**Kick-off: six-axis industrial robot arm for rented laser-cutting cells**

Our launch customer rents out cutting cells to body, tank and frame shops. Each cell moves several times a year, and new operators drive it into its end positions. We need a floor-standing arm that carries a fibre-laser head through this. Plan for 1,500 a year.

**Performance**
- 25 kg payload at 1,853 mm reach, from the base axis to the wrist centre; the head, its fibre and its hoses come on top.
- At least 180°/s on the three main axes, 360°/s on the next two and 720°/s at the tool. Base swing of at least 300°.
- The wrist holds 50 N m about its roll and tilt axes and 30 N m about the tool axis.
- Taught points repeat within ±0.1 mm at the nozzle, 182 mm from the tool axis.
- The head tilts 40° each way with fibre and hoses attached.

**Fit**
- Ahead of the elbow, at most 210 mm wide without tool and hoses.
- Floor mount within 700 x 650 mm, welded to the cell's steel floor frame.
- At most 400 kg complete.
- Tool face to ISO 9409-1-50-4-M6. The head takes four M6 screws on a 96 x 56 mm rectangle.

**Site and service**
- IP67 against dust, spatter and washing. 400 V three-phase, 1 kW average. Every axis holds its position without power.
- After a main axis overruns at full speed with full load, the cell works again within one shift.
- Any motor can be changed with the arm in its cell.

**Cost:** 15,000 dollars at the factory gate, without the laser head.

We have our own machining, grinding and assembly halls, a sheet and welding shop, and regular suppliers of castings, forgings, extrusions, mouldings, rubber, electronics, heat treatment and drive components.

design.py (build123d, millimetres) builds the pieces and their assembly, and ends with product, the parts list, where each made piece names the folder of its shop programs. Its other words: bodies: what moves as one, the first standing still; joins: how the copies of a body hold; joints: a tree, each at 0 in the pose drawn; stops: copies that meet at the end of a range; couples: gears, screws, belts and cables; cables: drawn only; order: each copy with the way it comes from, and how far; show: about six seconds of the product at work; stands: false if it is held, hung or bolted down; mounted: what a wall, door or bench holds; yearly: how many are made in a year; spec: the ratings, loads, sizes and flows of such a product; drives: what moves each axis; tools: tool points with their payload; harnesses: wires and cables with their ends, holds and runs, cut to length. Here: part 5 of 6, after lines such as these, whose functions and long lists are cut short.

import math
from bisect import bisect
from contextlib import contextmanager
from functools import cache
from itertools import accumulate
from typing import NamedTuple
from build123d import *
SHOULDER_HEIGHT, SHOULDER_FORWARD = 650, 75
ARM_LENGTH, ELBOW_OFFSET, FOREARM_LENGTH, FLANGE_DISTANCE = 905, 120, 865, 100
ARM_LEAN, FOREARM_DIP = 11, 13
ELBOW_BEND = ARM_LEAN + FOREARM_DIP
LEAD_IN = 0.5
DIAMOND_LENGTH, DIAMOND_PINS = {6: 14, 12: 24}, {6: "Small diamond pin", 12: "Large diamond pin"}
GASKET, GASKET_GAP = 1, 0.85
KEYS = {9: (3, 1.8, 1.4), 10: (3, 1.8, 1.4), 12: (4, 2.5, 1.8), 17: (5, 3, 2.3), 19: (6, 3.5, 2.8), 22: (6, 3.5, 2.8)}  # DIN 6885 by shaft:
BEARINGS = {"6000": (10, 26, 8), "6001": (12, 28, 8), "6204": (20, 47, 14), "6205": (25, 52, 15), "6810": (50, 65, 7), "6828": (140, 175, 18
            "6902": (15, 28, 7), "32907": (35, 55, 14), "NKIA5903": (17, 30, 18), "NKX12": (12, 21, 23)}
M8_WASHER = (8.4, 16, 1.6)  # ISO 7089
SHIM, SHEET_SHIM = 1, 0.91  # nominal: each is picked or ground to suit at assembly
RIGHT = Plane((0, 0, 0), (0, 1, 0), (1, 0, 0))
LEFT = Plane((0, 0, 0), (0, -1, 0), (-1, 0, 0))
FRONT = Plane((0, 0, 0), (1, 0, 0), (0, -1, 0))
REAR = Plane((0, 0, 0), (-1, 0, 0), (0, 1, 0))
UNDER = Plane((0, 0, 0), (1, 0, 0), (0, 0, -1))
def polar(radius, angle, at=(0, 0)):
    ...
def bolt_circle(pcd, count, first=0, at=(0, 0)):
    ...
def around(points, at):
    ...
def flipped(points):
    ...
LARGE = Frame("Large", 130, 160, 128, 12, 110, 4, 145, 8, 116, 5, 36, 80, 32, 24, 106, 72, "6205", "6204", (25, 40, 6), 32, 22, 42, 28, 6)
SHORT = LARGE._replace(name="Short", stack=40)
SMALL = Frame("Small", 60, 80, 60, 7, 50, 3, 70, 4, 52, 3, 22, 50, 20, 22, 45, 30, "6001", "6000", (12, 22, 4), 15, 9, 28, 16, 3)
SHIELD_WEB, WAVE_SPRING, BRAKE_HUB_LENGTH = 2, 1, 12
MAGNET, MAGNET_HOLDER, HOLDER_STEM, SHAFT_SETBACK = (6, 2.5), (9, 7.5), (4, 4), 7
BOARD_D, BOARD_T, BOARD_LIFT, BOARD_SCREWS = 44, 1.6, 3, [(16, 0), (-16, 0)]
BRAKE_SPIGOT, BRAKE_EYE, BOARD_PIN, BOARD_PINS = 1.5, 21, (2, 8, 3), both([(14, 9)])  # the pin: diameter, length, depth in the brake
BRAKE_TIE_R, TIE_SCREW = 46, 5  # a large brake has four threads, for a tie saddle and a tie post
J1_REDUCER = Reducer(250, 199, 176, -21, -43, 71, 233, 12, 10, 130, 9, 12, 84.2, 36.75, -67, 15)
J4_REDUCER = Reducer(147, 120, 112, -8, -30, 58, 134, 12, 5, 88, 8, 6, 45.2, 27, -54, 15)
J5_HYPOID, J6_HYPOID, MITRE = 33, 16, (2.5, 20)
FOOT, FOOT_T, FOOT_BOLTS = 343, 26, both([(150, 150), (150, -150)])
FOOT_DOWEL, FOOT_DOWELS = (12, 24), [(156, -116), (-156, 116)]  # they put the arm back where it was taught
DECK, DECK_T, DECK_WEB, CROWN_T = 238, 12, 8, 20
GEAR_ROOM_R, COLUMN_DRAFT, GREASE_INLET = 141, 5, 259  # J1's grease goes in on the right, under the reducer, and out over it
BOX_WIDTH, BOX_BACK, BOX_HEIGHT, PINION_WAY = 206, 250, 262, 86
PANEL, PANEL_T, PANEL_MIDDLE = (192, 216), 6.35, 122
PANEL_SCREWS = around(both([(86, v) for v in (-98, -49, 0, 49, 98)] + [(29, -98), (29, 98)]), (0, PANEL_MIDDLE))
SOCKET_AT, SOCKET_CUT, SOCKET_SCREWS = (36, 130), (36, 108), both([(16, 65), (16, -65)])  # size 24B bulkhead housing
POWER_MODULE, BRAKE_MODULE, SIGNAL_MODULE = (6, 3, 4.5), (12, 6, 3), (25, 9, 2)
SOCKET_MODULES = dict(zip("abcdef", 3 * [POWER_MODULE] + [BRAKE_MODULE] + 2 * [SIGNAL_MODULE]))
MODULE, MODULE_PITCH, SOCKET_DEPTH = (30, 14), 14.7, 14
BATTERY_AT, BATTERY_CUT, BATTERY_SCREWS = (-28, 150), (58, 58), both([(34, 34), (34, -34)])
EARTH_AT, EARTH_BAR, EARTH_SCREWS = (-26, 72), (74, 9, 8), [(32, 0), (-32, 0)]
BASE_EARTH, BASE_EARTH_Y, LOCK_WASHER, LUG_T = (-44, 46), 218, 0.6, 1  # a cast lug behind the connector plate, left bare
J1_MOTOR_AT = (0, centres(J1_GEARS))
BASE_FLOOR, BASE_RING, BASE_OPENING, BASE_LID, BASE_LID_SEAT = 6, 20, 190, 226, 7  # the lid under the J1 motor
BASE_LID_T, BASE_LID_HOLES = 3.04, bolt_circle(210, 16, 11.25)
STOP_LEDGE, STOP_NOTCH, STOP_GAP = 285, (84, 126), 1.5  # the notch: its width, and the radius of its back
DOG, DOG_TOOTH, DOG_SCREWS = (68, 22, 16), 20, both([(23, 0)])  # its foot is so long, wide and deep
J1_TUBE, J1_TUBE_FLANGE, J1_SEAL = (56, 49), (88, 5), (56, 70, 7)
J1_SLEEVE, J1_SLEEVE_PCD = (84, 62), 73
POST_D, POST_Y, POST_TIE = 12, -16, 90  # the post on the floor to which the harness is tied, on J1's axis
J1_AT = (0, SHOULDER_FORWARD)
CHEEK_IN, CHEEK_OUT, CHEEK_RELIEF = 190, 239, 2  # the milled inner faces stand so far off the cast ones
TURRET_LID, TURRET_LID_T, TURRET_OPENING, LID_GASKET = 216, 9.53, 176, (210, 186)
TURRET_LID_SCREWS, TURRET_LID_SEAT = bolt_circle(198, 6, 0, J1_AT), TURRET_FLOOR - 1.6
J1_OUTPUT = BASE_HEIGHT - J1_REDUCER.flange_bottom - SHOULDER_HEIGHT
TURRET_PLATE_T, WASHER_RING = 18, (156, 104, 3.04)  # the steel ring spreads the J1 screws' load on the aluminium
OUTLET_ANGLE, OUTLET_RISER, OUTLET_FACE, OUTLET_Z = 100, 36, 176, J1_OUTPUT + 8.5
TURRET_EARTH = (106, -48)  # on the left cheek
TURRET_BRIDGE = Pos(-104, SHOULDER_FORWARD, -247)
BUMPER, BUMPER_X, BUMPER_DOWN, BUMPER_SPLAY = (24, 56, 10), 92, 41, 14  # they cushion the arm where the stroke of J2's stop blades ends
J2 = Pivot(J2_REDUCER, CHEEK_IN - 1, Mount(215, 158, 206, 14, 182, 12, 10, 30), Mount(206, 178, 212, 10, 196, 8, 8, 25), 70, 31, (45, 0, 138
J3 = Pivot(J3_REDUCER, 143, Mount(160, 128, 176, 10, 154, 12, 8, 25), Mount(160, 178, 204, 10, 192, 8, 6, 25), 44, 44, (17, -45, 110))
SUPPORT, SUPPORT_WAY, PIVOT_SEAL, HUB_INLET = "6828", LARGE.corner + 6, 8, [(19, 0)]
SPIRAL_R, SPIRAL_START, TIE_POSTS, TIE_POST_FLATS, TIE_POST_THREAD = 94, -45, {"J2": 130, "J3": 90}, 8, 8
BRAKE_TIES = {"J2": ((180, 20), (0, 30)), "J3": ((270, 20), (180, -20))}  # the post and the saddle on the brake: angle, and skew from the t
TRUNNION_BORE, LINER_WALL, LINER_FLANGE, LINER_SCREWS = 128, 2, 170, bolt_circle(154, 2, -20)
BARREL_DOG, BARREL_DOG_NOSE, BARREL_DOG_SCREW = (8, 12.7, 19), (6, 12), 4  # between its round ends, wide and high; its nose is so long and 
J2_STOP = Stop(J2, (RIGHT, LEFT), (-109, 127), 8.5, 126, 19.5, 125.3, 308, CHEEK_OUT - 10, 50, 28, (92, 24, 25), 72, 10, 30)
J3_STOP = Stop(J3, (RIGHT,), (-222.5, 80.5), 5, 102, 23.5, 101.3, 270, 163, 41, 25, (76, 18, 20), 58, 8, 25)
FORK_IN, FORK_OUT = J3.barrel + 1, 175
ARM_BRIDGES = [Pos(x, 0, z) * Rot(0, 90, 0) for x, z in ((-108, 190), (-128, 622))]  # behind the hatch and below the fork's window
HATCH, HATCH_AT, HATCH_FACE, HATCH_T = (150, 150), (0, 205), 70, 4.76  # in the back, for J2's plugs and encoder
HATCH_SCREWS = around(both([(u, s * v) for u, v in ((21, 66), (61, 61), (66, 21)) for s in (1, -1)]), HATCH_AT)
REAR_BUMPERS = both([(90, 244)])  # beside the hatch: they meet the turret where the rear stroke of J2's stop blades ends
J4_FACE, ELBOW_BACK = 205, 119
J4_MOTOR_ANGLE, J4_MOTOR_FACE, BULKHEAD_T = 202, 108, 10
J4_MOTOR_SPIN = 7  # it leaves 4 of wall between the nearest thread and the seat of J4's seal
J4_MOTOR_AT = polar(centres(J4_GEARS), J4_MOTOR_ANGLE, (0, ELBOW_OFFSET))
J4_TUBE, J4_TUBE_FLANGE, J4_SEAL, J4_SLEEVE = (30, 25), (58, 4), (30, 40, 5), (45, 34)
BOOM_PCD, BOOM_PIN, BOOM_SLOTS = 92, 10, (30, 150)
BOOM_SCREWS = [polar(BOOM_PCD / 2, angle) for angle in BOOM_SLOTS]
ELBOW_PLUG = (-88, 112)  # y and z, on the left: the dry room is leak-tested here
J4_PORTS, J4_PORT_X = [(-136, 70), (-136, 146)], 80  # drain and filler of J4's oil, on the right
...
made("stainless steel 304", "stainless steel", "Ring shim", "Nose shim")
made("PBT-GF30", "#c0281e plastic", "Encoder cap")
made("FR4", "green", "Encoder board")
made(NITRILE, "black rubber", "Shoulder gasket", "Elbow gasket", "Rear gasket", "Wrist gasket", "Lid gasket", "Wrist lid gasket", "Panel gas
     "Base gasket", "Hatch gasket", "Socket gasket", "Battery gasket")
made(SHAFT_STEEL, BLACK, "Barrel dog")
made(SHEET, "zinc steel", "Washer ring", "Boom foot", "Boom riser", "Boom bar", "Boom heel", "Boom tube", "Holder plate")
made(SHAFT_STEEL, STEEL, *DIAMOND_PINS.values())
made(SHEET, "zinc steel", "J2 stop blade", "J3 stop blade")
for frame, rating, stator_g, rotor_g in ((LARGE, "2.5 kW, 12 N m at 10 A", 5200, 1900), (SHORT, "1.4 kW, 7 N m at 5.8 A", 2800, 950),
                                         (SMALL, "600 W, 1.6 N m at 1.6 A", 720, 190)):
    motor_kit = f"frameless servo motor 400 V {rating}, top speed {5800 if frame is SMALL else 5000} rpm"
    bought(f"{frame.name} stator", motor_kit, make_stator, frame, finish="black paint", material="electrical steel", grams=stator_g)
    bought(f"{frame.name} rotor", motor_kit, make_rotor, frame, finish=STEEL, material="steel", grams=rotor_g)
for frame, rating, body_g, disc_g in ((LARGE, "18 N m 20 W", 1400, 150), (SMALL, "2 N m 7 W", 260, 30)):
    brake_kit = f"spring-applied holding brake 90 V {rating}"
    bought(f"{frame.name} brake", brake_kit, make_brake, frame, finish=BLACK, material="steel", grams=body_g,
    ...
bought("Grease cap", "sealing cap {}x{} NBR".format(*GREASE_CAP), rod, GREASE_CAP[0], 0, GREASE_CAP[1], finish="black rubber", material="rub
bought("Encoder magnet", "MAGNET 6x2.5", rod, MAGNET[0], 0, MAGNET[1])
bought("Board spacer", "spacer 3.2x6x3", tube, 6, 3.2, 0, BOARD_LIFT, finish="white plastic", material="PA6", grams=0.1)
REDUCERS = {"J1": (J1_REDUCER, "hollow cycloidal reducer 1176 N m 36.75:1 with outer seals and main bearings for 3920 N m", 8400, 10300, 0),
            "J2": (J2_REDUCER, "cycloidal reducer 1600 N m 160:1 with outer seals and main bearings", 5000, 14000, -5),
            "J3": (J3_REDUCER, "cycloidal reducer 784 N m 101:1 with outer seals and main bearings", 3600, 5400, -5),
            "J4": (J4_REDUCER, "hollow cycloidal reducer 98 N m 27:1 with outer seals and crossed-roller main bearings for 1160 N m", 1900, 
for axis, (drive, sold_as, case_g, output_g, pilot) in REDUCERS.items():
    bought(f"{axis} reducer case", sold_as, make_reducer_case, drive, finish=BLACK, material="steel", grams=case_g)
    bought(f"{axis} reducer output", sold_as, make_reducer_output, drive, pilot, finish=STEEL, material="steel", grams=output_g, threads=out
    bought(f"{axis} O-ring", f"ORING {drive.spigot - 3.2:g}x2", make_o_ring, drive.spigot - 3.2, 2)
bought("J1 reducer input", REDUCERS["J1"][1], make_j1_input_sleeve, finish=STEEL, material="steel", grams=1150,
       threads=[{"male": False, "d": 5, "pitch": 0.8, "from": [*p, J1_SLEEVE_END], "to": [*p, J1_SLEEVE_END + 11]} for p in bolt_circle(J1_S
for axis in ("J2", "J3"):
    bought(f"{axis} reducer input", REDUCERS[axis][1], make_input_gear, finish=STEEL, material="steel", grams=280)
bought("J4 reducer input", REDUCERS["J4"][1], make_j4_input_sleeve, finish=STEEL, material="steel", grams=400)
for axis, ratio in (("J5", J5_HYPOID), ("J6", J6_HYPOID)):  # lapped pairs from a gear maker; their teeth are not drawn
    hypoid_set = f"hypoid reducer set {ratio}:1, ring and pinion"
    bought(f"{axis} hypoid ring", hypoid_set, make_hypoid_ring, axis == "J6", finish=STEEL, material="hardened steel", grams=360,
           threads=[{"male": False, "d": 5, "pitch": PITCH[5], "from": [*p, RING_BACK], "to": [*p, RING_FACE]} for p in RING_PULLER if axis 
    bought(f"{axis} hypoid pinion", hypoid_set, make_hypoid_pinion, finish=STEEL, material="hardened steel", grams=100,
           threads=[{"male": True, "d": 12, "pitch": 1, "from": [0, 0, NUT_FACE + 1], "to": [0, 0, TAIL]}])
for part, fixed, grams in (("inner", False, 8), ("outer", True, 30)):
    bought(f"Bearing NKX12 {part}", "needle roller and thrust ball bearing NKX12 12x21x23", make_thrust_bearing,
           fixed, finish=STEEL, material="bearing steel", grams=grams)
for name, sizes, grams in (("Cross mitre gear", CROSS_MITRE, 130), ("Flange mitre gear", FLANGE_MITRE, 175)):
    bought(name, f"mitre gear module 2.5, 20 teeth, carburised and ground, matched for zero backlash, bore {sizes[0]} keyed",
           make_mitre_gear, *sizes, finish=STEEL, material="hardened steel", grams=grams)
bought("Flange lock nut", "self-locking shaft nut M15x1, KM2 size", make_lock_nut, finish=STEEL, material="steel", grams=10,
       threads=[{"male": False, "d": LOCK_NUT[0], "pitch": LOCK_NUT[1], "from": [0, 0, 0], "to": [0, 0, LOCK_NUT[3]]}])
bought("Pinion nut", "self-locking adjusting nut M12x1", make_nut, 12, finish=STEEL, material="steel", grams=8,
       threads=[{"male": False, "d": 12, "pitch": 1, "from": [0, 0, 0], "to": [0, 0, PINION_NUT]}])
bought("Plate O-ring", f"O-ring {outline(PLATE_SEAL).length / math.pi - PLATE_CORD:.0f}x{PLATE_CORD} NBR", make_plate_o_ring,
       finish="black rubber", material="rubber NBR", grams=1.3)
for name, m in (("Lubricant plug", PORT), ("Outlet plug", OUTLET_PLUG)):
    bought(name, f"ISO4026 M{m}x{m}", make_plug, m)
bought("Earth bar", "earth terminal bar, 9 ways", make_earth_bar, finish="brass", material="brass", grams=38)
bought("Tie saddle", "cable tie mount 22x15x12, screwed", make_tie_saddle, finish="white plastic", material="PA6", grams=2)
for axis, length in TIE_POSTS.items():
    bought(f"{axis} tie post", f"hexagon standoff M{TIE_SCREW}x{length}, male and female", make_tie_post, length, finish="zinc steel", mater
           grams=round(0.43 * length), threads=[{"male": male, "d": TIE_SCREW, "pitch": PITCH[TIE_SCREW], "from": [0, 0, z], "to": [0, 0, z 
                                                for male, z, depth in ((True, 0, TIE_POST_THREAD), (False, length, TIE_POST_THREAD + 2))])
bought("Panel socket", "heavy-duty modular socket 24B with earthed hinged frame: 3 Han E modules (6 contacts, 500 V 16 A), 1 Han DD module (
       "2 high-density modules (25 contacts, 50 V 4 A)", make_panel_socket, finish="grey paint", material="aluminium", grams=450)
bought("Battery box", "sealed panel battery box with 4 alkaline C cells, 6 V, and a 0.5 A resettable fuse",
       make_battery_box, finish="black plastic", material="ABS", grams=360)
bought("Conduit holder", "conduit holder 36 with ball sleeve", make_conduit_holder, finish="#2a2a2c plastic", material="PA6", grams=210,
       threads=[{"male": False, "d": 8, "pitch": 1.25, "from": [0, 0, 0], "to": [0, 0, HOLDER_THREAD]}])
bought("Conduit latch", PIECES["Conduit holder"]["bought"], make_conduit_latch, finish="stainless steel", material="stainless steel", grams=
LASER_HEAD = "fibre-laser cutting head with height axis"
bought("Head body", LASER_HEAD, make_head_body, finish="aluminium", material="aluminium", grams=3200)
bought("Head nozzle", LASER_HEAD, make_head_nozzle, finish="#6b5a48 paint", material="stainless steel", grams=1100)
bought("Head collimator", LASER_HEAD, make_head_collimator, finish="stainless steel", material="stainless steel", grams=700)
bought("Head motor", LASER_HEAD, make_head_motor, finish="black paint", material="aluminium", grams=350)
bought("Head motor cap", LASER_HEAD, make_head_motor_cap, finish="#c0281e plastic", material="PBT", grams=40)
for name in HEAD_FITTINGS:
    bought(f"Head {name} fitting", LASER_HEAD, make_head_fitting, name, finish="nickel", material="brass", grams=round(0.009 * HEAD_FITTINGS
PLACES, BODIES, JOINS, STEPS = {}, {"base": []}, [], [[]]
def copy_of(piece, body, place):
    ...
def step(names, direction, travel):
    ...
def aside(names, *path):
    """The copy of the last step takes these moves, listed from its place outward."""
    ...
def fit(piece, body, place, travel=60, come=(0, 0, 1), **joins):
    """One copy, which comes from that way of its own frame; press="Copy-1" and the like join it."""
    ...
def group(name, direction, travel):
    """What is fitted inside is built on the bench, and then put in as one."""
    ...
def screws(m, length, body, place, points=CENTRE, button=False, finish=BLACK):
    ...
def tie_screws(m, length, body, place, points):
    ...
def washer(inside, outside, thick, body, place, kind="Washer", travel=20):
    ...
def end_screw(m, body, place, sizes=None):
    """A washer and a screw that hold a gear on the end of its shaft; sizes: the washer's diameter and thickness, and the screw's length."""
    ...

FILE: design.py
def key(shaft, middle, length, body, place):
    width, depth, _ = KEYS[shaft]
    piece = bought(f"Key {width}x{length}", f"parallel key DIN 6885 A {width}x{width}x{length}, hardened and tempered", make_key, width, length,
                   finish=STEEL, material=SHAFT_STEEL, grams=round(0.0075 * width * width * length, 1))
    return fit(piece, body, place * Pos(shaft / 2 - depth, 0, middle), 12, (1, 0, 0))


BEARING_KINDS = {"32907": "taper roller", "NKIA5903": "needle roller and angular-contact ball"}


def bearing(size, inner_body, outer_body, place, travel=40, come=(0, 0, 1)):
    """Returns the inner and the outer ring."""
    bore_d, outside, width = BEARINGS[size]
    listed = size in ("6000", "6001", "6204", "6205", "6902")
    sold_as = f"BEARING {size}" if listed else f"{BEARING_KINDS.get(size, 'ball')} bearing {size} {bore_d}x{outside}x{width}"
    facts = lambda share: {} if listed else {"finish": STEEL, "material": "bearing steel",
                                             "grams": round(share * 0.0046 * width * (outside ** 2 - bore_d ** 2))}
    rings = [copy_of(bought(f"Bearing {size} {ring}", sold_as, make_bearing_ring, size, ring == "outer", **facts(share)), body, place)
             for ring, body, share in (("inner", inner_body, 0.35), ("outer", outer_body, 0.65))]
    return step(rings, way(place, *come), travel)


def seal(sizes, body, place, housing, travel=30, wet=False):
    """place: the face on the side from which it is pressed in; wet, if the lubricant lies on that side."""
    piece = bought(f"Seal {sizes[0]}x{sizes[1]}", "radial lip seal {}x{}x{} FKM".format(*sizes), make_lip_seal, *sizes, finish="#4a2c20 rubber",
                   material="rubber FKM", grams=round(0.0012 * sizes[2] * (sizes[1] ** 2 - sizes[0] ** 2)))
    return fit(piece, body, place * (Pos(0, 0, -sizes[2]) if wet else OVER), travel, (0, 0, 1 if wet else -1), press=housing)


def port(body, place, piece="Lubricant plug"):
    """Plugs a way in or out for grease or oil, just under that face."""
    fit(piece, body, place * Pos(0, 0, -0.5), 14)


def shim(inside, outside, body, place, travel=20):
    return washer(inside, outside, SHIM, body, place, "Shim ring", travel)


def pressed(*pairs):
    JOINS.extend([a, b, "press"] for a, b in pairs)


def dowel(d, length, body, place, host):
    return fit(bought(f"Dowel {d}x{length}", f"ISO2338 {d}x{length}", make_dowel, d, length), body, place, length + 6, press=host)


def locating_pins(d, length, body, place, points, host):
    """A dowel places the piece; a diamond pin, relieved along the line between them, only keeps it from turning"""
    first, second = points
    dowel(d, length, body, place * Pos(*first), host)
    line = math.degrees(math.atan2(second[1] - first[1], second[0] - first[0]))
    fit(DIAMOND_PINS[d], body, place * Pos(*second) * Rot(0, 0, line), length + 6, press=host)


def cover(piece, gasket, lid, body, place, gasket_place=None):
    fit(gasket, body, (gasket_place or place) * Pos(0, 0, (GASKET_GAP - GASKET) / 2), 40, (0, 0, -1 if gasket_place else 1))
    name = fit(piece, body, place * Pos(0, 0, GASKET_GAP))
    screws(lid.screw, {4: 12, 5: 14, 6: 16}[lid.screw], body, place * Pos(0, 0, GASKET_GAP + lid.flange), lid.points, finish="zinc steel")
    return name


def flat_lid(piece, gasket, body, place, travel=30):
    """Returns the place of the lid's underside."""
    fit(gasket, body, place * Pos(0, 0, (GASKET_GAP - GASKET) / 2), travel)
    fit(piece, body, seated := place * Pos(0, 0, GASKET_GAP), travel)
    return seated


MOTORS, SADDLES = {}, {}


def saddle(name, body, place):
    SADDLES[name] = fit("Tie saddle", body, place, 20), place * Pos(0, 0, SADDLE[2]) * Rot(0, 0, 90)
    screws(TIE_SCREW, 10, body, place * Pos(0, 0, 3), button=True)


def motor(axis, frame, body, place, driver, spin=0):
    """A servo motor with brake and encoder, and the gear on its shaft. The front shield is warmed to take its bearing; the rear one floats against a wave spring."""
    rotor_body, size, turned_to = f"{axis} rotor", "Small" if frame is SMALL else "Large", place * Rot(0, 0, spin)
    rear, back, down = place * Pos(0, 0, -frame.front - frame.stack), place * Pos(0, 0, frame.back), (0, 0, -1)
    front_at, rear_at = -front_bearing_floor(frame) - BEARINGS[frame.front_bearing][2], frame.back + frame.brake + SHIELD_WEB + WAVE_SPRING
    front_shield_copy = fit(f"{size} front shield", body, place)
    with group(f"{axis} rotor", way(place, *down), 120):
        shaft = fit(f"{frame.name} motor shaft", rotor_body, turned_to)
        rotor = fit(f"{frame.name} rotor", rotor_body, turned_to, 160, down, press=shaft)  # shrunk on, with retaining compound
        front_rings = bearing(frame.front_bearing, rotor_body, body, place * Pos(0, 0, front_at), 80)
        rear_rings = bearing(frame.rear_bearing, rotor_body, body, place * Pos(0, 0, rear_at), 50, down)
    stator = fit(f"{frame.name} stator", body, place, 190, down)
    fit(f"{size} wave spring", body, place * Pos(0, 0, rear_at - WAVE_SPRING), 40, down)
    fit(f"{size} rear shield", body, rear, 80, down)
    key(*motor_keys(frame)[1], rotor_body, turned_to)
    brake, _ = step([copy_of(f"{size} brake", body, back), copy_of(f"{size} brake disc", rotor_body, back * Rot(0, 0, spin))], way(place, *down), 40)
    pressed((front_rings[0], shaft), (rear_rings[0], shaft), (front_rings[1], front_shield_copy))
    grip = frame.brake - tie_head(frame) + frame.rear + frame.stack
    tie_screws(frame.tie_screw, 5 * math.ceil((grip + 1.5 * frame.tie_screw) / 5), body, back * on(UNDER, -tie_head(frame)), tie_points(frame))
    shaft_end = back * on(UNDER, -SHAFT_SETBACK)
    holder = fit("Magnet holder", rotor_body, shaft_end, 20, glue=shaft)
    fit("Encoder magnet", rotor_body, shaft_end * Pos(0, 0, MAGNET_HOLDER[1] - MAGNET[1]), 10, glue=holder)
    for p in BOARD_PINS:
        dowel(*BOARD_PIN[:2], body, back * on(UNDER, -BOARD_PIN[2], p), brake)
    step([copy_of("Board spacer", body, back * on(UNDER, 0, p)) for p in BOARD_SCREWS], way(place, *down), 10)
    board = fit("Encoder board", body, back * on(UNDER, BOARD_LIFT), 20)
    fit("Encoder cap", body, back * on(UNDER, 0), 30)
    screws(3, 12, body, back * on(UNDER, CAP_SEAT), BOARD_SCREWS)
    seal(frame.seal, body, place * Pos(0, 0, frame.spigot_height), front_shield_copy, 60, wet=True)
    key(*motor_keys(frame)[0], rotor_body, turned_to)
    gear = fit(driver, rotor_body, turned_to * Pos(0, 0, frame.shoulder))
    end_screw(frame.end_screw, rotor_body, turned_to * Pos(0, 0, frame.shoulder + frame.shaft_length + 0.5))
    MOTORS[axis] = {"frame": frame, "place": place, "body": body, "stator": stator, "rotor": rotor, "brake": brake, "board": board, "gear": gear}


def mount_motor(axis):
    frame, place, body = (MOTORS[axis][k] for k in ("frame", "place", "body"))
    screws(frame.mount_screw, 25 if frame.mount_screw == 8 else 16, body, place * on(UNDER, frame.flange), mount_points(frame))


def reducer(axis, case_body, output_body, place, input_body=None, wound=0):
    parts = [copy_of(f"{axis} reducer case", case_body, place), copy_of(f"{axis} reducer output", output_body, place * Rot(0, 0, wound))]
    step(parts + ([copy_of(f"{axis} reducer input", input_body, place)] if input_body else []), way(place), 120)
    STEPS[-1].append({"put": [copy_of(f"{axis} O-ring", case_body, place * Pos(0, 0, o_ring_height(REDUCERS[axis][0])))],
                      "from": way(place, 0, 0, -1), "travel": 40})


def barrel_drive(axis, pivot, link, fork, place, angle):
    """Adapter and reducer slide into a barrel from the right, before the link is hung."""
    drive = pivot.reducer
    with group(f"{axis} drive", way(place, 1, 0, 0), 140):
        fit(f"{axis} adapter", link, place * on(RIGHT, pivot.motor))
        with group(f"{axis} reducer", way(place, 1, 0, 0), 80):
            reducer(axis, link, fork, place * on(RIGHT, pivot.output), wound=-angle)
    heads, (height, _, skin) = pivot.output + drive.flange_top, pivot.outlet
    screws(drive.case_screw, (heads - pivot.shoulder + 2 * drive.case_screw) // 5 * 5, link, place * on(RIGHT, heads), drive.case_points)
    port(link, place * on(pivot.outlet_side, skin, (0, pivot.motor + height)))


def hang(axis, pivot, fork, place):
    """The driven hub ties the reducer to the right cheek. New grease goes in at the hub, and drives the old through the reducer and out of the barrel."""
    drive, mount = pivot.reducer, pivot.hub
    hub_copy = fit(f"{axis} hub", fork, place * on(RIGHT, pivot.output), 80)
    fit("Grease cap", fork, place * on(RIGHT, pivot.output + HUB_WEB - GREASE_CAP[1] - LEAD_IN), 50, press=hub_copy)
    port(fork, place * on(RIGHT, pivot.output + HUB_WEB, HUB_INLET[0]))
    screws(drive.output_screw, 25, fork, place * on(RIGHT, pivot.output + HUB_WEB), output_points(drive))
    screws(mount.screw, mount.screw_length, fork, place * on(RIGHT, mount.top), mount.points)


def barrel_motor(axis, pivot, frame, link, fork, housing, place, spin):
    """Motor, support bearing and seal go in through the left cheek."""
    bore_d, outside, width = BEARINGS[SUPPORT]
    with group(f"{axis} motor", way(place, -1, 0, 0), 2 * pivot.barrel + 20):
        motor(axis, frame, link, motor_place := place * on(RIGHT, pivot.motor, spin=spin), f"{axis} reducer input")
        post_place, tie_place = (motor_place * Rot(0, 0, angle) * on(UNDER, -frame.back, (BRAKE_TIE_R, 0), skew) for angle, skew in BRAKE_TIES[axis])
        saddle(f"{axis} brake", link, tie_place)
        fit(f"{axis} tie post", link, post_place, 12)
        saddle(f"{axis} post", link, post_place * Pos(0, 0, TIE_POSTS[axis]))
    mount_motor(axis)
    rings = bearing(SUPPORT, fork, link, place * on(LEFT, pivot.barrel - PIVOT_SEAL - width), 90)
    pressed((rings[1], housing))
    seal((bore_d, outside, PIVOT_SEAL - 1), link, place * on(LEFT, pivot.barrel), housing, 70)


def close_fork(axis, pivot, fork, place):
    mount = pivot.trunnion
    fit(f"{axis} trunnion", fork, place * on(LEFT, pivot.output), 100)
    screws(mount.screw, mount.screw_length, fork, place * on(LEFT, mount.top), mount.points)
    fit("Trunnion liner", fork, place * on(LEFT, mount.top), 90)
    screws(4, 8, fork, place * on(LEFT, mount.top + LINER_WALL), LINER_SCREWS, button=True)
    saddle(axis, fork, place * on(LEFT, mount.top, polar(SPIRAL_R, SPIRAL_START), SPIRAL_START))


DOGS, BLADES = {}, {}


def barrel_dogs(axis, stop, link, place):
    """Both look into their track. On the right, the one at its start is met at the upper end of the range, and on the left at the lower."""
    for side in stop.sides:
        for angle, turn, touch in zip(stop.dogs(side), (90, -90), stop.touches[::-1] if side == RIGHT else stop.touches):
            dog_place = place * on(side, stop.floor, polar(stop.track_r, angle), angle + turn)
            DOGS[fit("Barrel dog", link, dog_place, 30)] = axis, stop.sides.index(side), touch
            screws(BARREL_DOG_SCREW, 25, link, dog_place * Pos(0, 0, BARREL_DOG_SEAT))


def stop_blades(axis, stop, fork, place):
    """Each foot is set in sealant, and shuts its slot."""
    for side in stop.sides:
        blade_place = place * on(side, stop.seat, polar(stop.radius, stop.facing(side)), stop.facing(side) + 90)
        BLADES.setdefault(axis, []).append(fit(f"{axis} stop blade", fork, blade_place, 80))
        screws(stop.screw, stop.screw_length, fork, blade_place * Pos(0, 0, stop.screw_seat), blade_foot(stop))


def meshing(teeth, toward):
    """The spin at which a wheel shows a gap to a pinion that lies at that angle from it."""
    return toward + 180 / teeth


# Base and J1
J1_PLACE, J1_MOTOR = BASE * Pos(0, 0, SHOULDER_HEIGHT + J1_OUTPUT), BASE * Pos(*J1_MOTOR_AT, DECK) * Rot(0, 0, 90)
CENTRE_SPIN = Rot(0, 0, meshing(CENTRE_GEAR.teeth, 90))
with group("base", [0, 0, 1], 60):
    fit("Base", "base", BASE)
    seal(J1_SEAL, "base", BASE * Pos(0, 0, DECK + DECK_T), "Base-1", 100, wet=True)
    with group("J1 reducer", [0, 0, 1], 100):
        step([copy_of("J1 reducer case", "base", J1_PLACE), copy_of("J1 reducer output", "turret", J1_PLACE),
              copy_of("J1 reducer input", "J1 input", J1_PLACE * CENTRE_SPIN)], None, 0)
        fit("J1 O-ring", "base", J1_PLACE * Pos(0, 0, o_ring_height(J1_REDUCER)), 50, (0, 0, -1))
        gear_place = J1_PLACE * CENTRE_SPIN * Pos(0, 0, J1_SLEEVE_END - CENTRE_GEAR_SEAT)
        fit("Centre gear", "J1 input", gear_place, 30, (0, 0, -1))
        screws(5, 20, "J1 input", gear_place * on(UNDER, -10), bolt_circle(J1_SLEEVE_PCD, 6))
    screws(10, 40, "base", J1_PLACE * Pos(0, 0, J1_REDUCER.flange_top), J1_REDUCER.case_points)
    with group("J1 motor", [0, 0, -1], 320):
        motor("J1", LARGE, "base", J1_MOTOR, "J1 pinion", 180)
    mount_motor("J1")
    port("base", BASE * on(RIGHT, column_side(GREASE_INLET) - 0.5, (0, GREASE_INLET)))
    fit("Stop pin", "base", BASE * Pos(*STOP_AT, STOP_LEDGE), 90, press="Base-1")

# Turret
with group("turret", [0, 0, 1], 80):
    fit("Turret", "turret", TURRET)
    fit("Stop dog", "turret", dog_place := TURRET * on(UNDER, -DOG_FLOOR, DOG_AT, DOG_SPIN), 40)
    screws(8, 25, "turret", dog_place * Pos(0, 0, DOG_SCREW_SEAT), DOG_SCREWS)
fit("Washer ring", "turret", TURRET * Pos(*J1_AT, TURRET_PLATE), 110)
screws(12, 40, "turret", TURRET * Pos(*J1_AT, TURRET_PLATE + WASHER_RING[2]), output_points(J1_REDUCER))
fit("J1 cable tube", "turret", TURRET * Pos(*J1_AT, TURRET_PLATE), 240)
screws(4, 12, "turret", TURRET * Pos(*J1_AT, TURRET_PLATE + J1_TUBE_FLANGE[1]), J1_TUBE_SCREWS)
fit("J1 tube liner", "turret", TURRET * Pos(*J1_AT, TURRET_PLATE + J1_TUBE_FLANGE[1]), 240, snap="J1 cable tube-1")
port("turret", TURRET * on(OUTLET_SIDE, OUTLET_FACE, (0, OUTLET_Z)), "Outlet plug")

for x in (BUMPER_X, -BUMPER_X):
    fit("Bumper", "turret", TURRET * SLOPE * Pos(x, -BUMPER_DOWN, 0) * Rot(0, 0, -math.copysign(BUMPER_SPLAY, x)), 20, glue="Turret-1")
LID_PLACE = flat_lid("Turret lid", "Lid gasket", "turret", TURRET * Pos(*J1_AT, TURRET_LID_SEAT))
screws(5, 18, "turret", LID_PLACE * Pos(0, 0, TURRET_LID_T), LID_HOLES, button=True)

# Lower arm and J2
with group("lower arm", way(ARM), 320):
    fit("Lower arm", "lower arm", ARM)
    for p in REAR_BUMPERS:
        fit("Bumper", "lower arm", ARM * on(REAR, HATCH_FACE, p), 20, glue="Lower arm-1")
    barrel_drive("J2", J2, "lower arm", "turret", ARM, -ARM_LEAN)
    barrel_dogs("J2", J2_STOP, "lower arm", ARM)
hang("J2", J2, "turret", TURRET)
barrel_motor("J2", J2, LARGE, "lower arm", "turret", "Lower arm-1", ARM, 0)
close_fork("J2", J2, "turret", TURRET)
stop_blades("J2", J2_STOP, "turret", TURRET)

# Elbow, J3 and J4
J4_PLACE, J4_MOTOR = ELBOW * on(FRONT, J4_FACE, J4_AT), ELBOW * on(FRONT, J4_MOTOR_FACE, J4_MOTOR_AT, J4_MOTOR_SPIN)
with group("elbow", way(ARM), 360):
    fit("Elbow housing", "elbow", ELBOW)
    barrel_drive("J3", J3, "elbow", "lower arm", ELBOW, ELBOW_BEND)
    barrel_dogs("J3", J3_STOP, "elbow", ELBOW)
    seal(J4_SEAL, "elbow", ELBOW * on(FRONT, J4_BULKHEAD, J4_AT), "Elbow housing-1", 100, wet=True)
    with group("J4 reducer", way(J4_PLACE), 100):
        reducer("J4", "elbow", "forearm", J4_PLACE, "J4 input")
        fit("J4 gear", "J4 input", J4_PLACE * Pos(0, 0, J4_SLEEVE_END + 1) * Rot(0, 0, meshing(J4_GEAR.teeth, J4_MOTOR_ANGLE)),
            30, (0, 0, -1), press="J4 reducer input-1")
    screws(5, 30, "elbow", J4_PLACE * Pos(0, 0, J4_REDUCER.flange_top), J4_REDUCER.case_points)
    with group("J4 motor", way(ELBOW, 0, 1, 0), 280):
        motor("J4", SMALL, "elbow", J4_MOTOR, "J4 pinion", J4_MOTOR_ANGLE + 180 - J4_MOTOR_SPIN)
    mount_motor("J4")
    for p in J4_PORTS:
        port("elbow", ELBOW * on(RIGHT, J4_PORT_X, p))
    screws(8, 8, "elbow", ELBOW * on(LEFT, ELBOW_PLUG_X), flipped([ELBOW_PLUG]), button=True)
hang("J3", J3, "lower arm", FORK)
barrel_motor("J3", J3, SHORT, "elbow", "lower arm", "Elbow housing-1", ELBOW, -90)
close_fork("J3", J3, "lower arm", FORK)
stop_blades("J3", J3_STOP, "lower arm", FORK)

# Forearm
fit("Forearm", "forearm", FORE, 40, (0, -1, 0))
screws(6, 25, "forearm", FORE * on(FRONT, -FOREARM_ROOT), output_points(J4_REDUCER))
fit("J4 cable tube", "forearm", FORE * on(FRONT, -FOREARM_ROOT), 360)
screws(4, 10, "forearm", FORE * on(FRONT, -FOREARM_ROOT + J4_TUBE_FLANGE[1]), J4_TUBE_SCREWS)
fit("J4 tube liner", "forearm", FORE * on(FRONT, -FOREARM_ROOT + J4_TUBE_FLANGE[1]), 360, snap="J4 cable tube-1")
locating_pins(6, 16, "forearm", FORE * on(FRONT, JOINT_FACE - 9), JOINT_DOWELS, "Forearm-1")

# Wrist, J5 and J6
WRIST = FORE * Pos(0, -FOREARM_LENGTH, 0)
J5_SIDE, J6_SIDE, J6_PLACE = HAND * on(LEFT, 0), HAND * on(RIGHT, 0), HAND * on(FRONT, 0)
CROSS = J6_SIDE * Rot(0, 0, meshing(MITRE[1], 180))
WRIST_AXES = {"J5": (-1, LEFT), "J6": (1, RIGHT)}
SHAFT_PLACES = {}


def fork_journal(piece, place, side):
    """Hub or quill takes its bearing on the bench, against a shim; the outer ring then slides into the prong."""
    journal = fit(piece, "tilt", place)
    shim(BEARINGS["6810"][0], 2 * COLLAR, "tilt", place * Pos(0, 0, COLLAR_FACE) * OVER, 30)
    pressed((bearing("6810", "tilt", "forearm", WRIST * on(side, POCKET_FLOOR), 30, (0, 0, -1))[0], journal))


with group("wrist", way(FORE, 0, -1, 0), 200):
    fit("Wrist body", "forearm", FORE)
    for _, side in WRIST_AXES.values():
        seal(J5_SEAL, "forearm", WRIST * on(side, POCKET_FLOOR - 0.5), "Wrist body-1", 50, wet=True)
    with group("tilt housing", way(FORE, 0, -1, 0), 130):
        fit("Tilt housing", "tilt", HAND)
        cross_mitre = aside([fit("Cross mitre gear", "J6 cross shaft", CROSS)], way(HAND, -24, 0, 0), way(HAND, 0, -110, 0))
    with group("quill", way(FORE, 1, 0, 0), 130):
        fork_journal("J6 quill", J6_SIDE, RIGHT)
        quill_rings = bearing("NKIA5903", "J6 cross shaft", "tilt", J6_SIDE * Pos(0, 0, QUILL_IN), 30, (0, 0, -1))
        fit("Cross shaft", "J6 cross shaft", CROSS, 100)
        shim(CROSS_MITRE[0], CROSS_COLLAR, "J6 cross shaft", CROSS * Pos(0, 0, QUILL_IN) * OVER, 80)
        shim(CROSS_MITRE[0], CROSS_COLLAR, "J6 cross shaft", CROSS * Pos(0, 0, RING_HUB[0] - SHIM), 30)
        key(*MITRE_KEY, "J6 cross shaft", CROSS)
        key(*RING_KEY, "J6 cross shaft", CROSS)
    screws(4, 25, "tilt", J6_SIDE * Pos(0, 0, QUILL_SEAT), bolt_circle(QUILL_PCD, 6, 30))
    fit("Cross spacer", "J6 cross shaft", CROSS, 100, (0, 0, -1))
    far_rings = bearing("6902", "J6 cross shaft", "tilt", J5_SIDE * Pos(0, 0, FAR_BEARING), 60)
    pressed((quill_rings[0], "Cross shaft-1"), (far_rings[0], "Cross shaft-1"), (quill_rings[1], "J6 quill-1"),
            (far_rings[1], "Tilt housing-1"), (cross_mitre, "Cross shaft-1"))
    end_screw(6, "J6 cross shaft", CROSS * Pos(0, 0, CROSS_END) * OVER, CROSS_WASHER)
    with group("J5 hub", way(FORE, -1, 0, 0), 60):
        fork_journal("J5 hub", J5_SIDE, LEFT)
    fit("Nose shim", "tilt", J6_PLACE * Pos(0, 0, NOSE_END), 20)
    with group("flange", way(J6_PLACE), 90):
        fit("Bearing retainer", "tilt", J6_PLACE)
        front_rings = bearing("32907", "flange", "tilt", J6_PLACE * Pos(0, 0, J6_BEARINGS[1]))
        seal(J6_SEAL, "tilt", J6_PLACE * Pos(0, 0, RETAINER_END), "Bearing retainer-1")
        fit("Flange spacer", "flange", J6_PLACE, 40, (0, 0, -1))
        rear_rings = bearing("32907", "flange", "tilt", J6_PLACE * Pos(0, 0, J6_BEARINGS[0]), 30, (0, 0, -1))
        fit("Tool flange", "flange", J6_PLACE, 90)  # pressed through both cones, which stand on the rear one
        pressed(*[pair for cone, cup in (front_rings, rear_rings) for pair in ((cone, "Tool flange-1"), (cup, "Bearing retainer-1"))])
        key(*FLANGE_KEY, "flange", J6_PLACE)
        flange_mitre = fit("Flange mitre gear", "flange", J6_PLACE, 30, (0, 0, -1), press="Tool flange-1")
        fit("Flange lock nut", "flange", J6_PLACE * Pos(0, 0, MITRE_FRONT) * OVER, 12)
    screws(3, 16, "tilt", J6_PLACE * Pos(0, 0, RETAINER_END), RETAINER_SCREWS)
    for axis, (s, side) in WRIST_AXES.items():
        toward = math.degrees(math.atan2(WRIST_MOTOR_Z - HYPOID_OFFSET, s * (WRIST_MOTOR_X - SHAFT_X)))
        line, shaft_body = FORE * on(FRONT, JOINT_FACE, (s * SHAFT_X, HYPOID_OFFSET), meshing(WRIST_GEAR.teeth, toward)), f"{axis} shaft"
        SHAFT_PLACES[axis] = line, toward
        locating_pins(6, 14, "forearm", FORE * on(side, PRONG_IN), under_block(BLOCK_DOWELS, s), "Wrist body-1")
        with group(f"{axis} pinion", way(FORE, s, 0, 0), 50):
            block_copy = fit("Pinion block", "forearm", FORE * Pos(s * SHAFT_X, BLOCK_FRONT, HYPOID_OFFSET) * Rot(0, 90 - 90 * s, 0))
            for end in (line * Pos(0, 0, BLOCK_NOSE), line * Pos(0, 0, BLOCK_NOSE - BLOCK[0]) * OVER):
                rings = step([copy_of("Bearing NKX12 inner", shaft_body, end), copy_of("Bearing NKX12 outer", "forearm", end)], way(end), 20)
                pressed((rings[1], block_copy))
            shim(12, 19, shaft_body, line * Pos(0, 0, PINION_BACK - SHIM))
            fit(f"{axis} hypoid pinion", shaft_body, line, 100)
            fit("Pinion nut", shaft_body, line * Pos(0, 0, NUT_FACE) * OVER, 30)
            key(TAIL_D, PINION_KEY, 12, shaft_body, line)
            fit("Coupling sleeve", shaft_body, line * Pos(0, 0, SLEEVE_BACK), 25, (0, 0, -1))
        screws(4, 35, "forearm", FORE * on(side, POCKET_FLOOR + BLOCK[2]), under_block(BLOCK_SCREWS, s))
        seal(SHAFT_SEAL, "forearm", FORE * on(REAR, SHAFT_SEAL[2] - SEAL_FLOOR, (-s * SHAFT_X, HYPOID_OFFSET)), "Wrist body-1", 60)
        with group(f"{axis} shaft", way(FORE, 0, 1, 0), 340):
            shaft = fit("Drive shaft", shaft_body, line)
            rings = bearing("6001", shaft_body, "forearm", line * Pos(0, 0, GEAR_WALL - JOINT_FACE), 35, (0, 0, -1))
            shim(12, 15.5, shaft_body, line * Pos(0, 0, GEAR_WALL - JOINT_FACE) * OVER, 25)
            for seat_sizes in DRIVE_SHAFT.keyseats:
                key(*seat_sizes, shaft_body, line)
        pressed((rings[0], shaft))
        keeper_place = FORE * on(REAR, -GEAR_WALL, (-s * SHAFT_X, HYPOID_OFFSET), 90 + 90 * s)
        fit("Bearing keeper", "forearm", keeper_place, 40)
        screws(3, 8, "forearm", keeper_place * Pos(0, 0, KEEPER[2]), KEEPER_SCREWS)
        fit("Wrist gear", shaft_body, line * Pos(0, 0, GEAR_SEAT), 40, (0, 0, -1))
        end_screw(4, shaft_body, line * Pos(0, 0, GEAR_SEAT) * OVER)
    fit("Ring shim", "tilt", J5_SIDE * Pos(0, 0, RING_SEAT), 30)
    fit("J5 hypoid ring", "tilt", J5_SIDE, 30)
    for p in RING_DOWELS:
        dowel(6, 45, "tilt", J5_SIDE * Pos(*p, RING_BACK - 45), "Tilt housing-1")
    screws(5, 45, "tilt", J5_SIDE * Pos(0, 0, RING_BACK), RING_SCREWS)
    fit("J6 hypoid ring", "J6 cross shaft", CROSS, 30, press="Cross shaft-1")
    end_screw(6, "J6 cross shaft", CROSS * Pos(0, 0, RING_HUB[1]), CROSS_WASHER)
    plate_place = FORE * on(REAR, -JOINT_FACE)
    locating_pins(6, 16, "forearm", plate_place * Pos(0, 0, -8), MOTOR_PLATE_DOWELS, "Wrist body-1")
    fit("Plate O-ring", "forearm", plate_place * Pos(0, 0, -PLATE_GROOVE[1] / 2), 20)
    fit("Wrist motor plate", "forearm", plate_place, 30)
    screws(5, 18, "forearm", plate_place * Pos(0, 0, MOTOR_PLATE_T), MOTOR_PLATE_SCREWS)
    for axis, (s, side) in WRIST_AXES.items():
        with group(f"{axis} motor", way(FORE, 0, 1, 0), 50):
            motor(axis, SMALL, "forearm", FORE * on(FRONT, JOINT_FACE - MOTOR_PLATE_T, (s * WRIST_MOTOR_X, WRIST_MOTOR_Z), 180),
                  "Wrist pinion", SHAFT_PLACES[axis][1])
        mount_motor(axis)
    for turn in (Rot(0, 0, 0), Rot(0, 180, 0)):
        cover("Wrist cover", "Wrist gasket", WRIST_LID_COVER, "forearm", FORE * turn * on(RIGHT, PRONG_OUT))
    lid_place = flat_lid("Wrist lid", "Wrist lid gasket", "forearm", FORE * Pos(0, 0, WRIST_LID_PAD), 20)
    screws(4, 12, "forearm", lid_place * Pos(0, 0, WRIST_LID_T), WRIST_LID_SCREWS, button=True)
    for height, points in ((OIL_PORT_FACE, OIL_PORTS), (GREASE_PORT_FACE, GREASE_PORTS)):
        for p in points:
            port("forearm", FORE * on(UNDER, height, p))
for x, z in JOINT_BOLTS:
    aside(screws(8, 30, "forearm", FORE * on(FRONT, JOINT_FACE + JOINT_FLANGE), [(x, z)], finish="zinc steel"),
          way(FORE, 0, -32, 0), way(FORE, math.copysign(75, x), 0, math.copysign(24, z)))

# Connector plate and covers, after the harness
fit(bought("Earth screw", "ISO7380 M4x8", make_button_screw, 4, 8, finish="zinc steel"), "turret", TURRET * on(LEFT, CHEEK_OUT + LUG_T, TURRET_EARTH), 12)
BASE_LUG = BASE * on(REAR, BASE_EARTH_Y + LOCK_WASHER, BASE_EARTH)
washer(5.3, 10, LOCK_WASHER, "base", BASE_LUG * Pos(0, 0, -LOCK_WASHER), "Earth lock washer", 50)
fit(bought("Base earth screw", "ISO7380 M5x10", make_button_screw, 5, 10, finish="zinc steel"), "base", BASE_LUG * Pos(0, 0, LUG_T), 50)
PANEL_PLACE = BASE * on(REAR, BOX_BACK + GASKET_GAP)
EARTH_PLACE = PANEL_PLACE * Pos(*EARTH_AT) * OVER
fit("Panel gasket", "base", BASE * on(REAR, BOX_BACK + (GASKET_GAP - GASKET) / 2), 30)
with group("connector plate", [0, 1, 0], 80):
    fit("Connector plate", "base", PANEL_PLACE)
    bought("Nut M4", "ISO4032 M4", make_nut, 4)
    for piece, gasket, at, holes, thick in (("Panel socket", "Socket gasket", SOCKET_AT, SOCKET_SCREWS, 5), ("Battery box", "Battery gasket", BATTERY_AT, BATTERY_SCREWS, 4)):
        screws(4, 18, "base", flat_lid(piece, gasket, "base", PANEL_PLACE * Pos(*at, PANEL_T), 70) * Pos(0, 0, thick), holes, button=True)
        step([copy_of("Nut M4", "base", PANEL_PLACE * Pos(*p) * OVER) for p in around(holes, at)], [0, -1, 0], 12)
    fit("Earth bar", "base", EARTH_PLACE, 20)
    screws(4, 20, "base", PANEL_PLACE * Pos(*EARTH_AT, PANEL_T), EARTH_SCREWS, button=True)
    step([copy_of("Nut M4", "base", EARTH_PLACE * Pos(*p, EARTH_BAR[2])) for p in EARTH_SCREWS], [0, -1, 0], 12)
screws(5, 14, "base", PANEL_PLACE * Pos(0, 0, PANEL_T), PANEL_SCREWS, button=True)
screws(5, 10, "base", flat_lid("Base lid", "Base gasket", "base", BASE * Pos(*J1_MOTOR_AT, BASE_LID_SEAT) * OVER) * Pos(0, 0, BASE_LID_T), BASE_LID_HOLES, button=True)
screws(5, 14, "lower arm", flat_lid("Arm hatch", "Hatch gasket", "lower arm", ARM * on(REAR, HATCH_FACE)) * Pos(0, 0, HATCH_T), HATCH_SCREWS, button=True)
cover("Right shoulder cover", "Shoulder gasket", RIGHT_SHOULDER, "turret", TURRET * on(RIGHT, CHEEK_OUT))
cover("Left shoulder cover", "Shoulder gasket", LEFT_SHOULDER, "turret", TURRET * on(LEFT, CHEEK_OUT), TURRET * on(RIGHT, -CHEEK_OUT - GASKET_GAP))
for side in (RIGHT, LEFT):
    cover("Elbow cover", "Elbow gasket", ELBOW_LID, "lower arm", ARM * on(side, FORK_OUT, J3_AT))
cover("Rear cover", "Rear gasket", REAR_LID, "elbow", ELBOW * on(REAR, ELBOW_BACK))

# On site the arm is lowered onto its floor plate, which is welded to the frame of the cell's floor; here the plate comes to the arm
with group("floor plate", [0, 0, -1], 40):
    fit("Floor plate", "base", Pos())
    locating_pins(*FOOT_DOWEL, "base", BASE * Pos(0, 0, -FOOT_DOWEL[1] / 2), FOOT_DOWELS, "Floor plate-1")
for p in FOOT_BOLTS:
    washer(17, 30, 3, "base", BASE * Pos(*p, FOOT_T))
    aside(screws(16, 55, "base", BASE * Pos(0, 0, FOOT_T + 3), [p]), [0, 0, 57], [p[0], 0, 0])

# Laser head: the dowel is pressed into the adapter on the bench and slips into the flange, so that no pressing force goes through the wrist's bearings
with group("head adapter", way(J6_PLACE), 30):
    fit("Head adapter", "flange", J6_PLACE * Pos(0, 0, FLANGE_DISTANCE))
    dowel(6, 14, "flange", J6_PLACE * Pos(*FLANGE_DOWEL[0], FLANGE_DISTANCE + ADAPTER_DOWEL) * OVER, "Head adapter-1")
screws(6, 12, "flange", J6_PLACE * Pos(0, 0, FLANGE_DISTANCE + ADAPTER_SEAT), FLANGE_SCREWS)

step([copy_of(piece, "flange", HAND) for piece, facts in PIECES.items() if facts.get("bought") == LASER_HEAD], way(J6_PLACE), 40)
screws(6, 20, "flange", J6_PLACE * Pos(0, 0, HEAD_BACK + 8), HEAD_SCREWS, finish="zinc steel")

# Conduit boom: it is turned by hand about its pin, and clamped in two slots
BAR_TOP = BOOM_FOOT_T + RISER[2] + BOOM_BAR[1]
KNEE = BOOM * Pos(0, BOOM_KNEE, BAR_TOP + BOOM_TUBE[1] / 2)
FRONT_PLATE = KNEE * Rot(-BOOM_RISE, 0, 0) * Pos(0, HOLDER_PLATE[1] / 2 + 4 - BOOM_REACH, BOOM_TUBE[1] / 2)
REAR_PLATE = BOOM * Pos(0, REAR_PLATE_Y, BAR_TOP)
HOLDERS = {(end, s): plate * Pos(s * HOLDER_X, 0, HOLDER_PLATE_T) for end, plate in (("front", FRONT_PLATE), ("rear", REAR_PLATE)) for s in (-1, 1)}
HOLDER_COPIES = {}
dowel(BOOM_PIN, 18, "elbow", BOOM * Pos(0, 0, -11), "Elbow housing-1")
with group("boom", way(BOOM), 40):
    fit("Boom foot", "boom", BOOM)
    fit("Boom riser", "boom", BOOM * Pos(0, 0, BOOM_FOOT_T), weld="Boom foot-1")
    fit("Boom bar", "boom", BOOM * Pos(0, BOOM_BAR_FROM, BAR_TOP - BOOM_BAR[1] / 2) * Rot(90, 0, 0), come=(0, 1, 0), weld="Boom riser-1")
    fit("Boom heel", "boom", KNEE * Rot(-90, 0, 0) * Rot(0, 0, 180), come=(0, 1, 0), weld="Boom bar-1")
    fit("Boom tube", "boom", KNEE * Rot(90 - BOOM_RISE, 0, 0), weld="Boom heel-1")
    fit("Holder plate", "boom", FRONT_PLATE, weld="Boom tube-1")
    fit("Holder plate", "boom", REAR_PLATE, weld="Boom bar-1")
    for where, place in HOLDERS.items():
        latch_place = place * Rot(0, 0, 90 - 90 * where[1])
        HOLDER_COPIES[where], _ = step([copy_of("Conduit holder", "boom", place), copy_of("Conduit latch", "boom", latch_place)], way(place), 30)
        screws(8, 20, "boom", place * on(UNDER, HOLDER_PLATE_T), finish="zinc steel")
bought("Washer M8", "ISO7089 M8", tube, M8_WASHER[1], M8_WASHER[0], 0, M8_WASHER[2])
step([copy_of("Washer M8", "elbow", BOOM * Pos(*p, BOOM_FOOT_T)) for p in BOOM_SCREWS], way(BOOM), 70)
BOOM_CLAMPS = screws(8, 20, "elbow", BOOM * Pos(0, 0, BOOM_FOOT_T + M8_WASHER[2]), BOOM_SCREWS, finish="zinc steel")


def copies(piece):
    shape = SHAPES[piece]()
    return [place * shape for place in PLACES[piece]]


# ---------------------------------------------------------------- wiring
# The cabinet holds the breaker, the amplifiers with their current limits, the brake supply and the stop circuit, which cuts the drives and drops the brakes.
# Its cable ends at the panel socket, where phases, brakes and encoders have modules of their own; the brakes' lies between the other two kinds.
#   Motors: 400 V three-phase, one amplifier each; 10 A (J1, J2), 5.8 A (J3), 1.6 A (J4 to J6), and three times that for seconds; modules a to c, two motors each.
#   Brakes: 90 V DC, one output each; 0.22 A (J1 to J3), 0.08 A (J4 to J6); module d.
#   Encoders: 5 V, 0.1 A each, one RS-485 pair and the screen, from their amplifiers, where the screen is earthed; modules e and f, three encoders each, a row apiece.
#   Turn counters: 6 V, 0.3 mA in all, only while the 5 V is off; one twin cable each from the fused battery box, so that they count with the socket empty.
#   Every circuit that a hand can touch runs in a jacket of its own that is rated for the motors' voltage.
#   Earth: from the leading contact of the socket's frame to the earth bar, and from there to the base casting, the turret and each motor, which earths its link. Nothing beyond J5 carries mains.
#   The head's height drive runs on extra-low voltage from the cell, through its own cable in the left conduit.
def plug(on_copy, kind, place, at, out, row=(1, 0, 0), **more):
    return {"on": on_copy, "by": kind, "at": point(place, *at), "out": way(place, *out), "row": way(place, *row), **more}


def tie(on_copy, place, radius=8, **more):
    """A bundle of that radius, tied along x of a bridge or saddle."""
    return {"tie": on_copy, "at": point(place, 0, 0, radius), "along": way(place, 1, 0, 0), **more}


def led(place, *points):
    return [point(place, *p) for p in points]


SOCKET_BACK, BATTERY_BACK = (PANEL_PLACE * Pos(*at, PANEL_T + GASKET_GAP - depth) for at, depth in ((SOCKET_AT, SOCKET_DEPTH), (BATTERY_AT, 44)))
POWER = {LARGE: ("AWG16", 10), SHORT: ("AWG18", 5.8), SMALL: ("AWG20", 1.6)}  # fine-stranded cores, loose in the braid, which bear the twist of J1 and J4; amps
EARTH_WIRE = "AWG16 PTFE 600 V green-yellow"
# The socket has crimp contacts that latch in its modules, and the motors' plugs have high-current contacts
ENDS = {"socket": plug("Panel socket-1", "spring", SOCKET_BACK, (0, 0, 0), (0, 0, -1),
                       pins={"PE": point(SOCKET_BACK, 0, -51, 0), **{f"{name}{k}": point(SOCKET_BACK, *p, 0) for name in SOCKET_MODULES for k, p in enumerate(module_contacts(name), 1)}}),
        "battery": plug("Battery box-1", "JST XH 12", BATTERY_BACK, (28, 0, 0), (1, 0, 0), (0, 1, 0)),
        "earth bar": plug("Earth bar-1", "ferrule", EARTH_PLACE, (0, 0, EARTH_BAR[2]), (0, 0, 1), pitch=6),
        "base earth": plug("Base earth screw-1", "ring M5", BASE_LUG, (0, 0, 0), (1, 0, 0), (0, 0, 1), after="Base earth screw-1"),
        "turret earth": plug("Earth screw-1", "ring M4", TURRET * on(LEFT, CHEEK_OUT, TURRET_EARTH), (0, 0, 0), (0, -1, 0), (0, 0, 1))}
WIRES, CABLES = [["PE", start, f"earth bar.{k}", EARTH_WIRE] for k, start in enumerate(("socket.PE", "base earth.1", "turret earth.1"), 1)], []
for k, (axis, m) in enumerate(sorted(MOTORS.items())):
    frame, (gauge, amps), words = m["frame"], POWER[m["frame"]], {"keyed": "by lead length and label", **({"after": "@J6 motor"} if axis in WRIST_AXES else {})}
    ENDS[f"{axis} power"] = plug(m["stator"], "Mini-Fit 2x2", m["place"], stator_socket(frame), (0, 0, -1), amps=13, **words)
    ENDS[f"{axis} brake"] = plug(m["brake"], "Micro-Fit 1x2", m["place"], brake_socket(frame), (0, 0, -1), **words)
    ENDS[f"{axis} encoder"] = {"board": m["board"], "ref": "J1", **words}
    WIRES += [[f"{axis} {phase}", f"socket.{'abc'[k // 2]}{3 * (k % 2) + pin}", f"{axis} power.{pin}", f"{gauge} PTFE 600 V {colour}", amps]
              for pin, phase, colour in ((1, "U", "red"), (2, "V", "white"), (3, "W", "black"))]
    WIRES.append(["PE", f"earth bar.{k + 4}", f"{axis} power.4", f"{gauge} PTFE 600 V green-yellow", 0])
    CABLES.append({"kind": "2x0.08 twisted pair, jacketed torsion robot cable, 600 V", "d": 2.4, "from": "battery", "to": f"{axis} encoder",
                   "cores": [["VBAT", str(2 * k + 1), "3", "orange", 0.01], ["GND", str(2 * k + 2), "6", "black", 0.01]]})
    CABLES.append({"kind": "2x0.2 twisted pair, jacketed torsion robot cable, 600 V", "d": 2.8, "from": "socket", "to": f"{axis} brake",
                   "cores": [[f"{axis} brake{pole}", f"d{2 * k + pin}", str(pin), colour, 0.08 if frame is SMALL else 0.22]
                             for pin, pole, colour in ((1, "+", "yellow"), (2, "-", "brown"))]})
    CABLES.append({"kind": "4x0.08 screened torsion robot cable, 600 V, two twisted pairs and drain wire", "d": 3, "from": "socket", "to": f"{axis} encoder",
                   "cores": [[net, f"{'ef'[k // 3]}{SIGNAL_MODULE[1] * (k % 3) + n + 1}", pin, colour, load] for n, (net, pin, colour, load) in enumerate((
                       ("+5V", "1", "red", 0.1), ("GND", "2", "black", 0.1), ("A", "4", "white", 0.05), ("B", "5", "blue", 0.05), ("SCREEN", "7", "grey", 0)))]})

HOLDS = {
    "panel": {"at": point(BASE, -42, 180, 112), "along": [-0.35, -0.94, -0.1]},
    "earths": {"at": point(BASE, -8, 204, 70), "along": [-1, -0.3, 0.5]},
    "base side": {"at": point(BASE, -94, 106, 95), "along": [-0.35, -0.9, -0.25]},
    "base": {"tie": "Base-1", "at": point(BASE, 0, 0, POST_TIE), "along": [0, 0, 1]},
    "turret": tie("Turret-1", TURRET * TURRET_BRIDGE, after="J1 cable tube-1"),
    "cheek": {"at": point(TURRET, -230, 12, -168), "along": [-0.35, -0.42, 0.84]},
    "shoulder": tie(*SADDLES["J2"]),
    "J2 post": tie(*SADDLES["J2 post"]),
    "J2 motor": tie(*SADDLES["J2 brake"]),
    "arm foot": tie("Lower arm-1", ARM * ARM_BRIDGES[0]),
    "arm waist": tie("Lower arm-1", ARM * ARM_BRIDGES[1], 7),
    "fork": tie(*SADDLES["J3"], 7),
    "J3 post": tie(*SADDLES["J3 post"], 7),
    "J3 motor": tie(*SADDLES["J3 brake"], 7),
    "elbow": tie("Elbow housing-1", ELBOW * ELBOW_BRIDGE, 7),
    "forearm": tie("Forearm-1", FORE * FOREARM_BRIDGE, 5, after="J4 cable tube-1"),
}
tied = lambda *via: {"via": list(via), "cover": "ties"}
sleeved = lambda *via: {"via": list(via), "cover": "braid"}  # wherever the bundle moves


def spiral(link, outer, inner, bow, *radii):
    """A little over one turn about a link's axis, through these radii and bowed toward the cover, from the tie on the trunnion to the tie on the post."""
    a, b = ((link.inverse() * Pos(HOLDS[name]["at"])).position for name in (outer, inner))
    start = math.degrees(math.atan2(a.Z, a.Y))
    sweep = 360 + (start - math.degrees(math.atan2(b.Z, b.Y))) % 360
    shares = [(k + 1) / (len(radii) + 1) for k in range(len(radii))]
    return led(link, *[(a.X - bow * math.sin(math.pi * t), *polar(r, start - sweep * t)) for t, r in zip(shares, radii)])


RUNS = [
    ["socket", 65, "panel", 100, *led(BASE, (-72, 148, 104)), "base side"],
    tied("base side", 255, *led(BASE, (-108, 50, 62), (-84, 6, 36), (-36, -2, 34)), "base"),
    ["battery", 70, "panel"],
    ["earth bar", 55, "earths", 65, "panel"],
    ["base earth", 55, "earths"],
    ["base side", 135, *led(BASE, (-104, 78, 96), (-86, 76, 106), (-72, 93, 130)), "J1 power"],
    ["base side", 135, *led(BASE, (-104, 84, 62), (-85, 112, 38)), "J1 brake"],
    ["base side", 130, *led(BASE, (-98, 85, 66), (-55, 101, 58)), "J1 encoder"],
    sleeved("base", 440, *led(BASE, (0, 0, 238), (0, 0, 385), (-40, 0, 425)), "turret"),
    sleeved("turret", 200, *led(TURRET, (-185, 60, -248), (-211, 35, -210)), "cheek"),
    ["cheek", 185, *led(TURRET, (-236, -14, -148), (-238, -58, -140), (-243, -92, -108)), "turret earth"],
    sleeved("cheek", 140, *led(TURRET, (-247, -12, -126), (-247, -36, -97)), "shoulder"),
    sleeved("shoulder", 420, *spiral(ARM, "shoulder", "J2 post", 20, 80, 64, 54, 50, 50, 52, 54), "J2 post"),
    sleeved("J2 post", 200, *led(ARM, (-222, -30, 22), (-173, 0, 0), (-126, 30, -22)), "J2 motor"),
    tied("J2 motor", 215, *led(ARM, (-114, 58, 55), (-106, 16, 130)), "arm foot"),
    tied("arm foot", 275, *led(ARM, (-88, -14, 228), (-55, -22, 220), (-48, -14, 150)), "J2 power"),
    ["arm foot", 230, *led(ARM, (-94, 12, 222), (-86, 30, 215), (-104, 18, 130)), "J2 brake"],
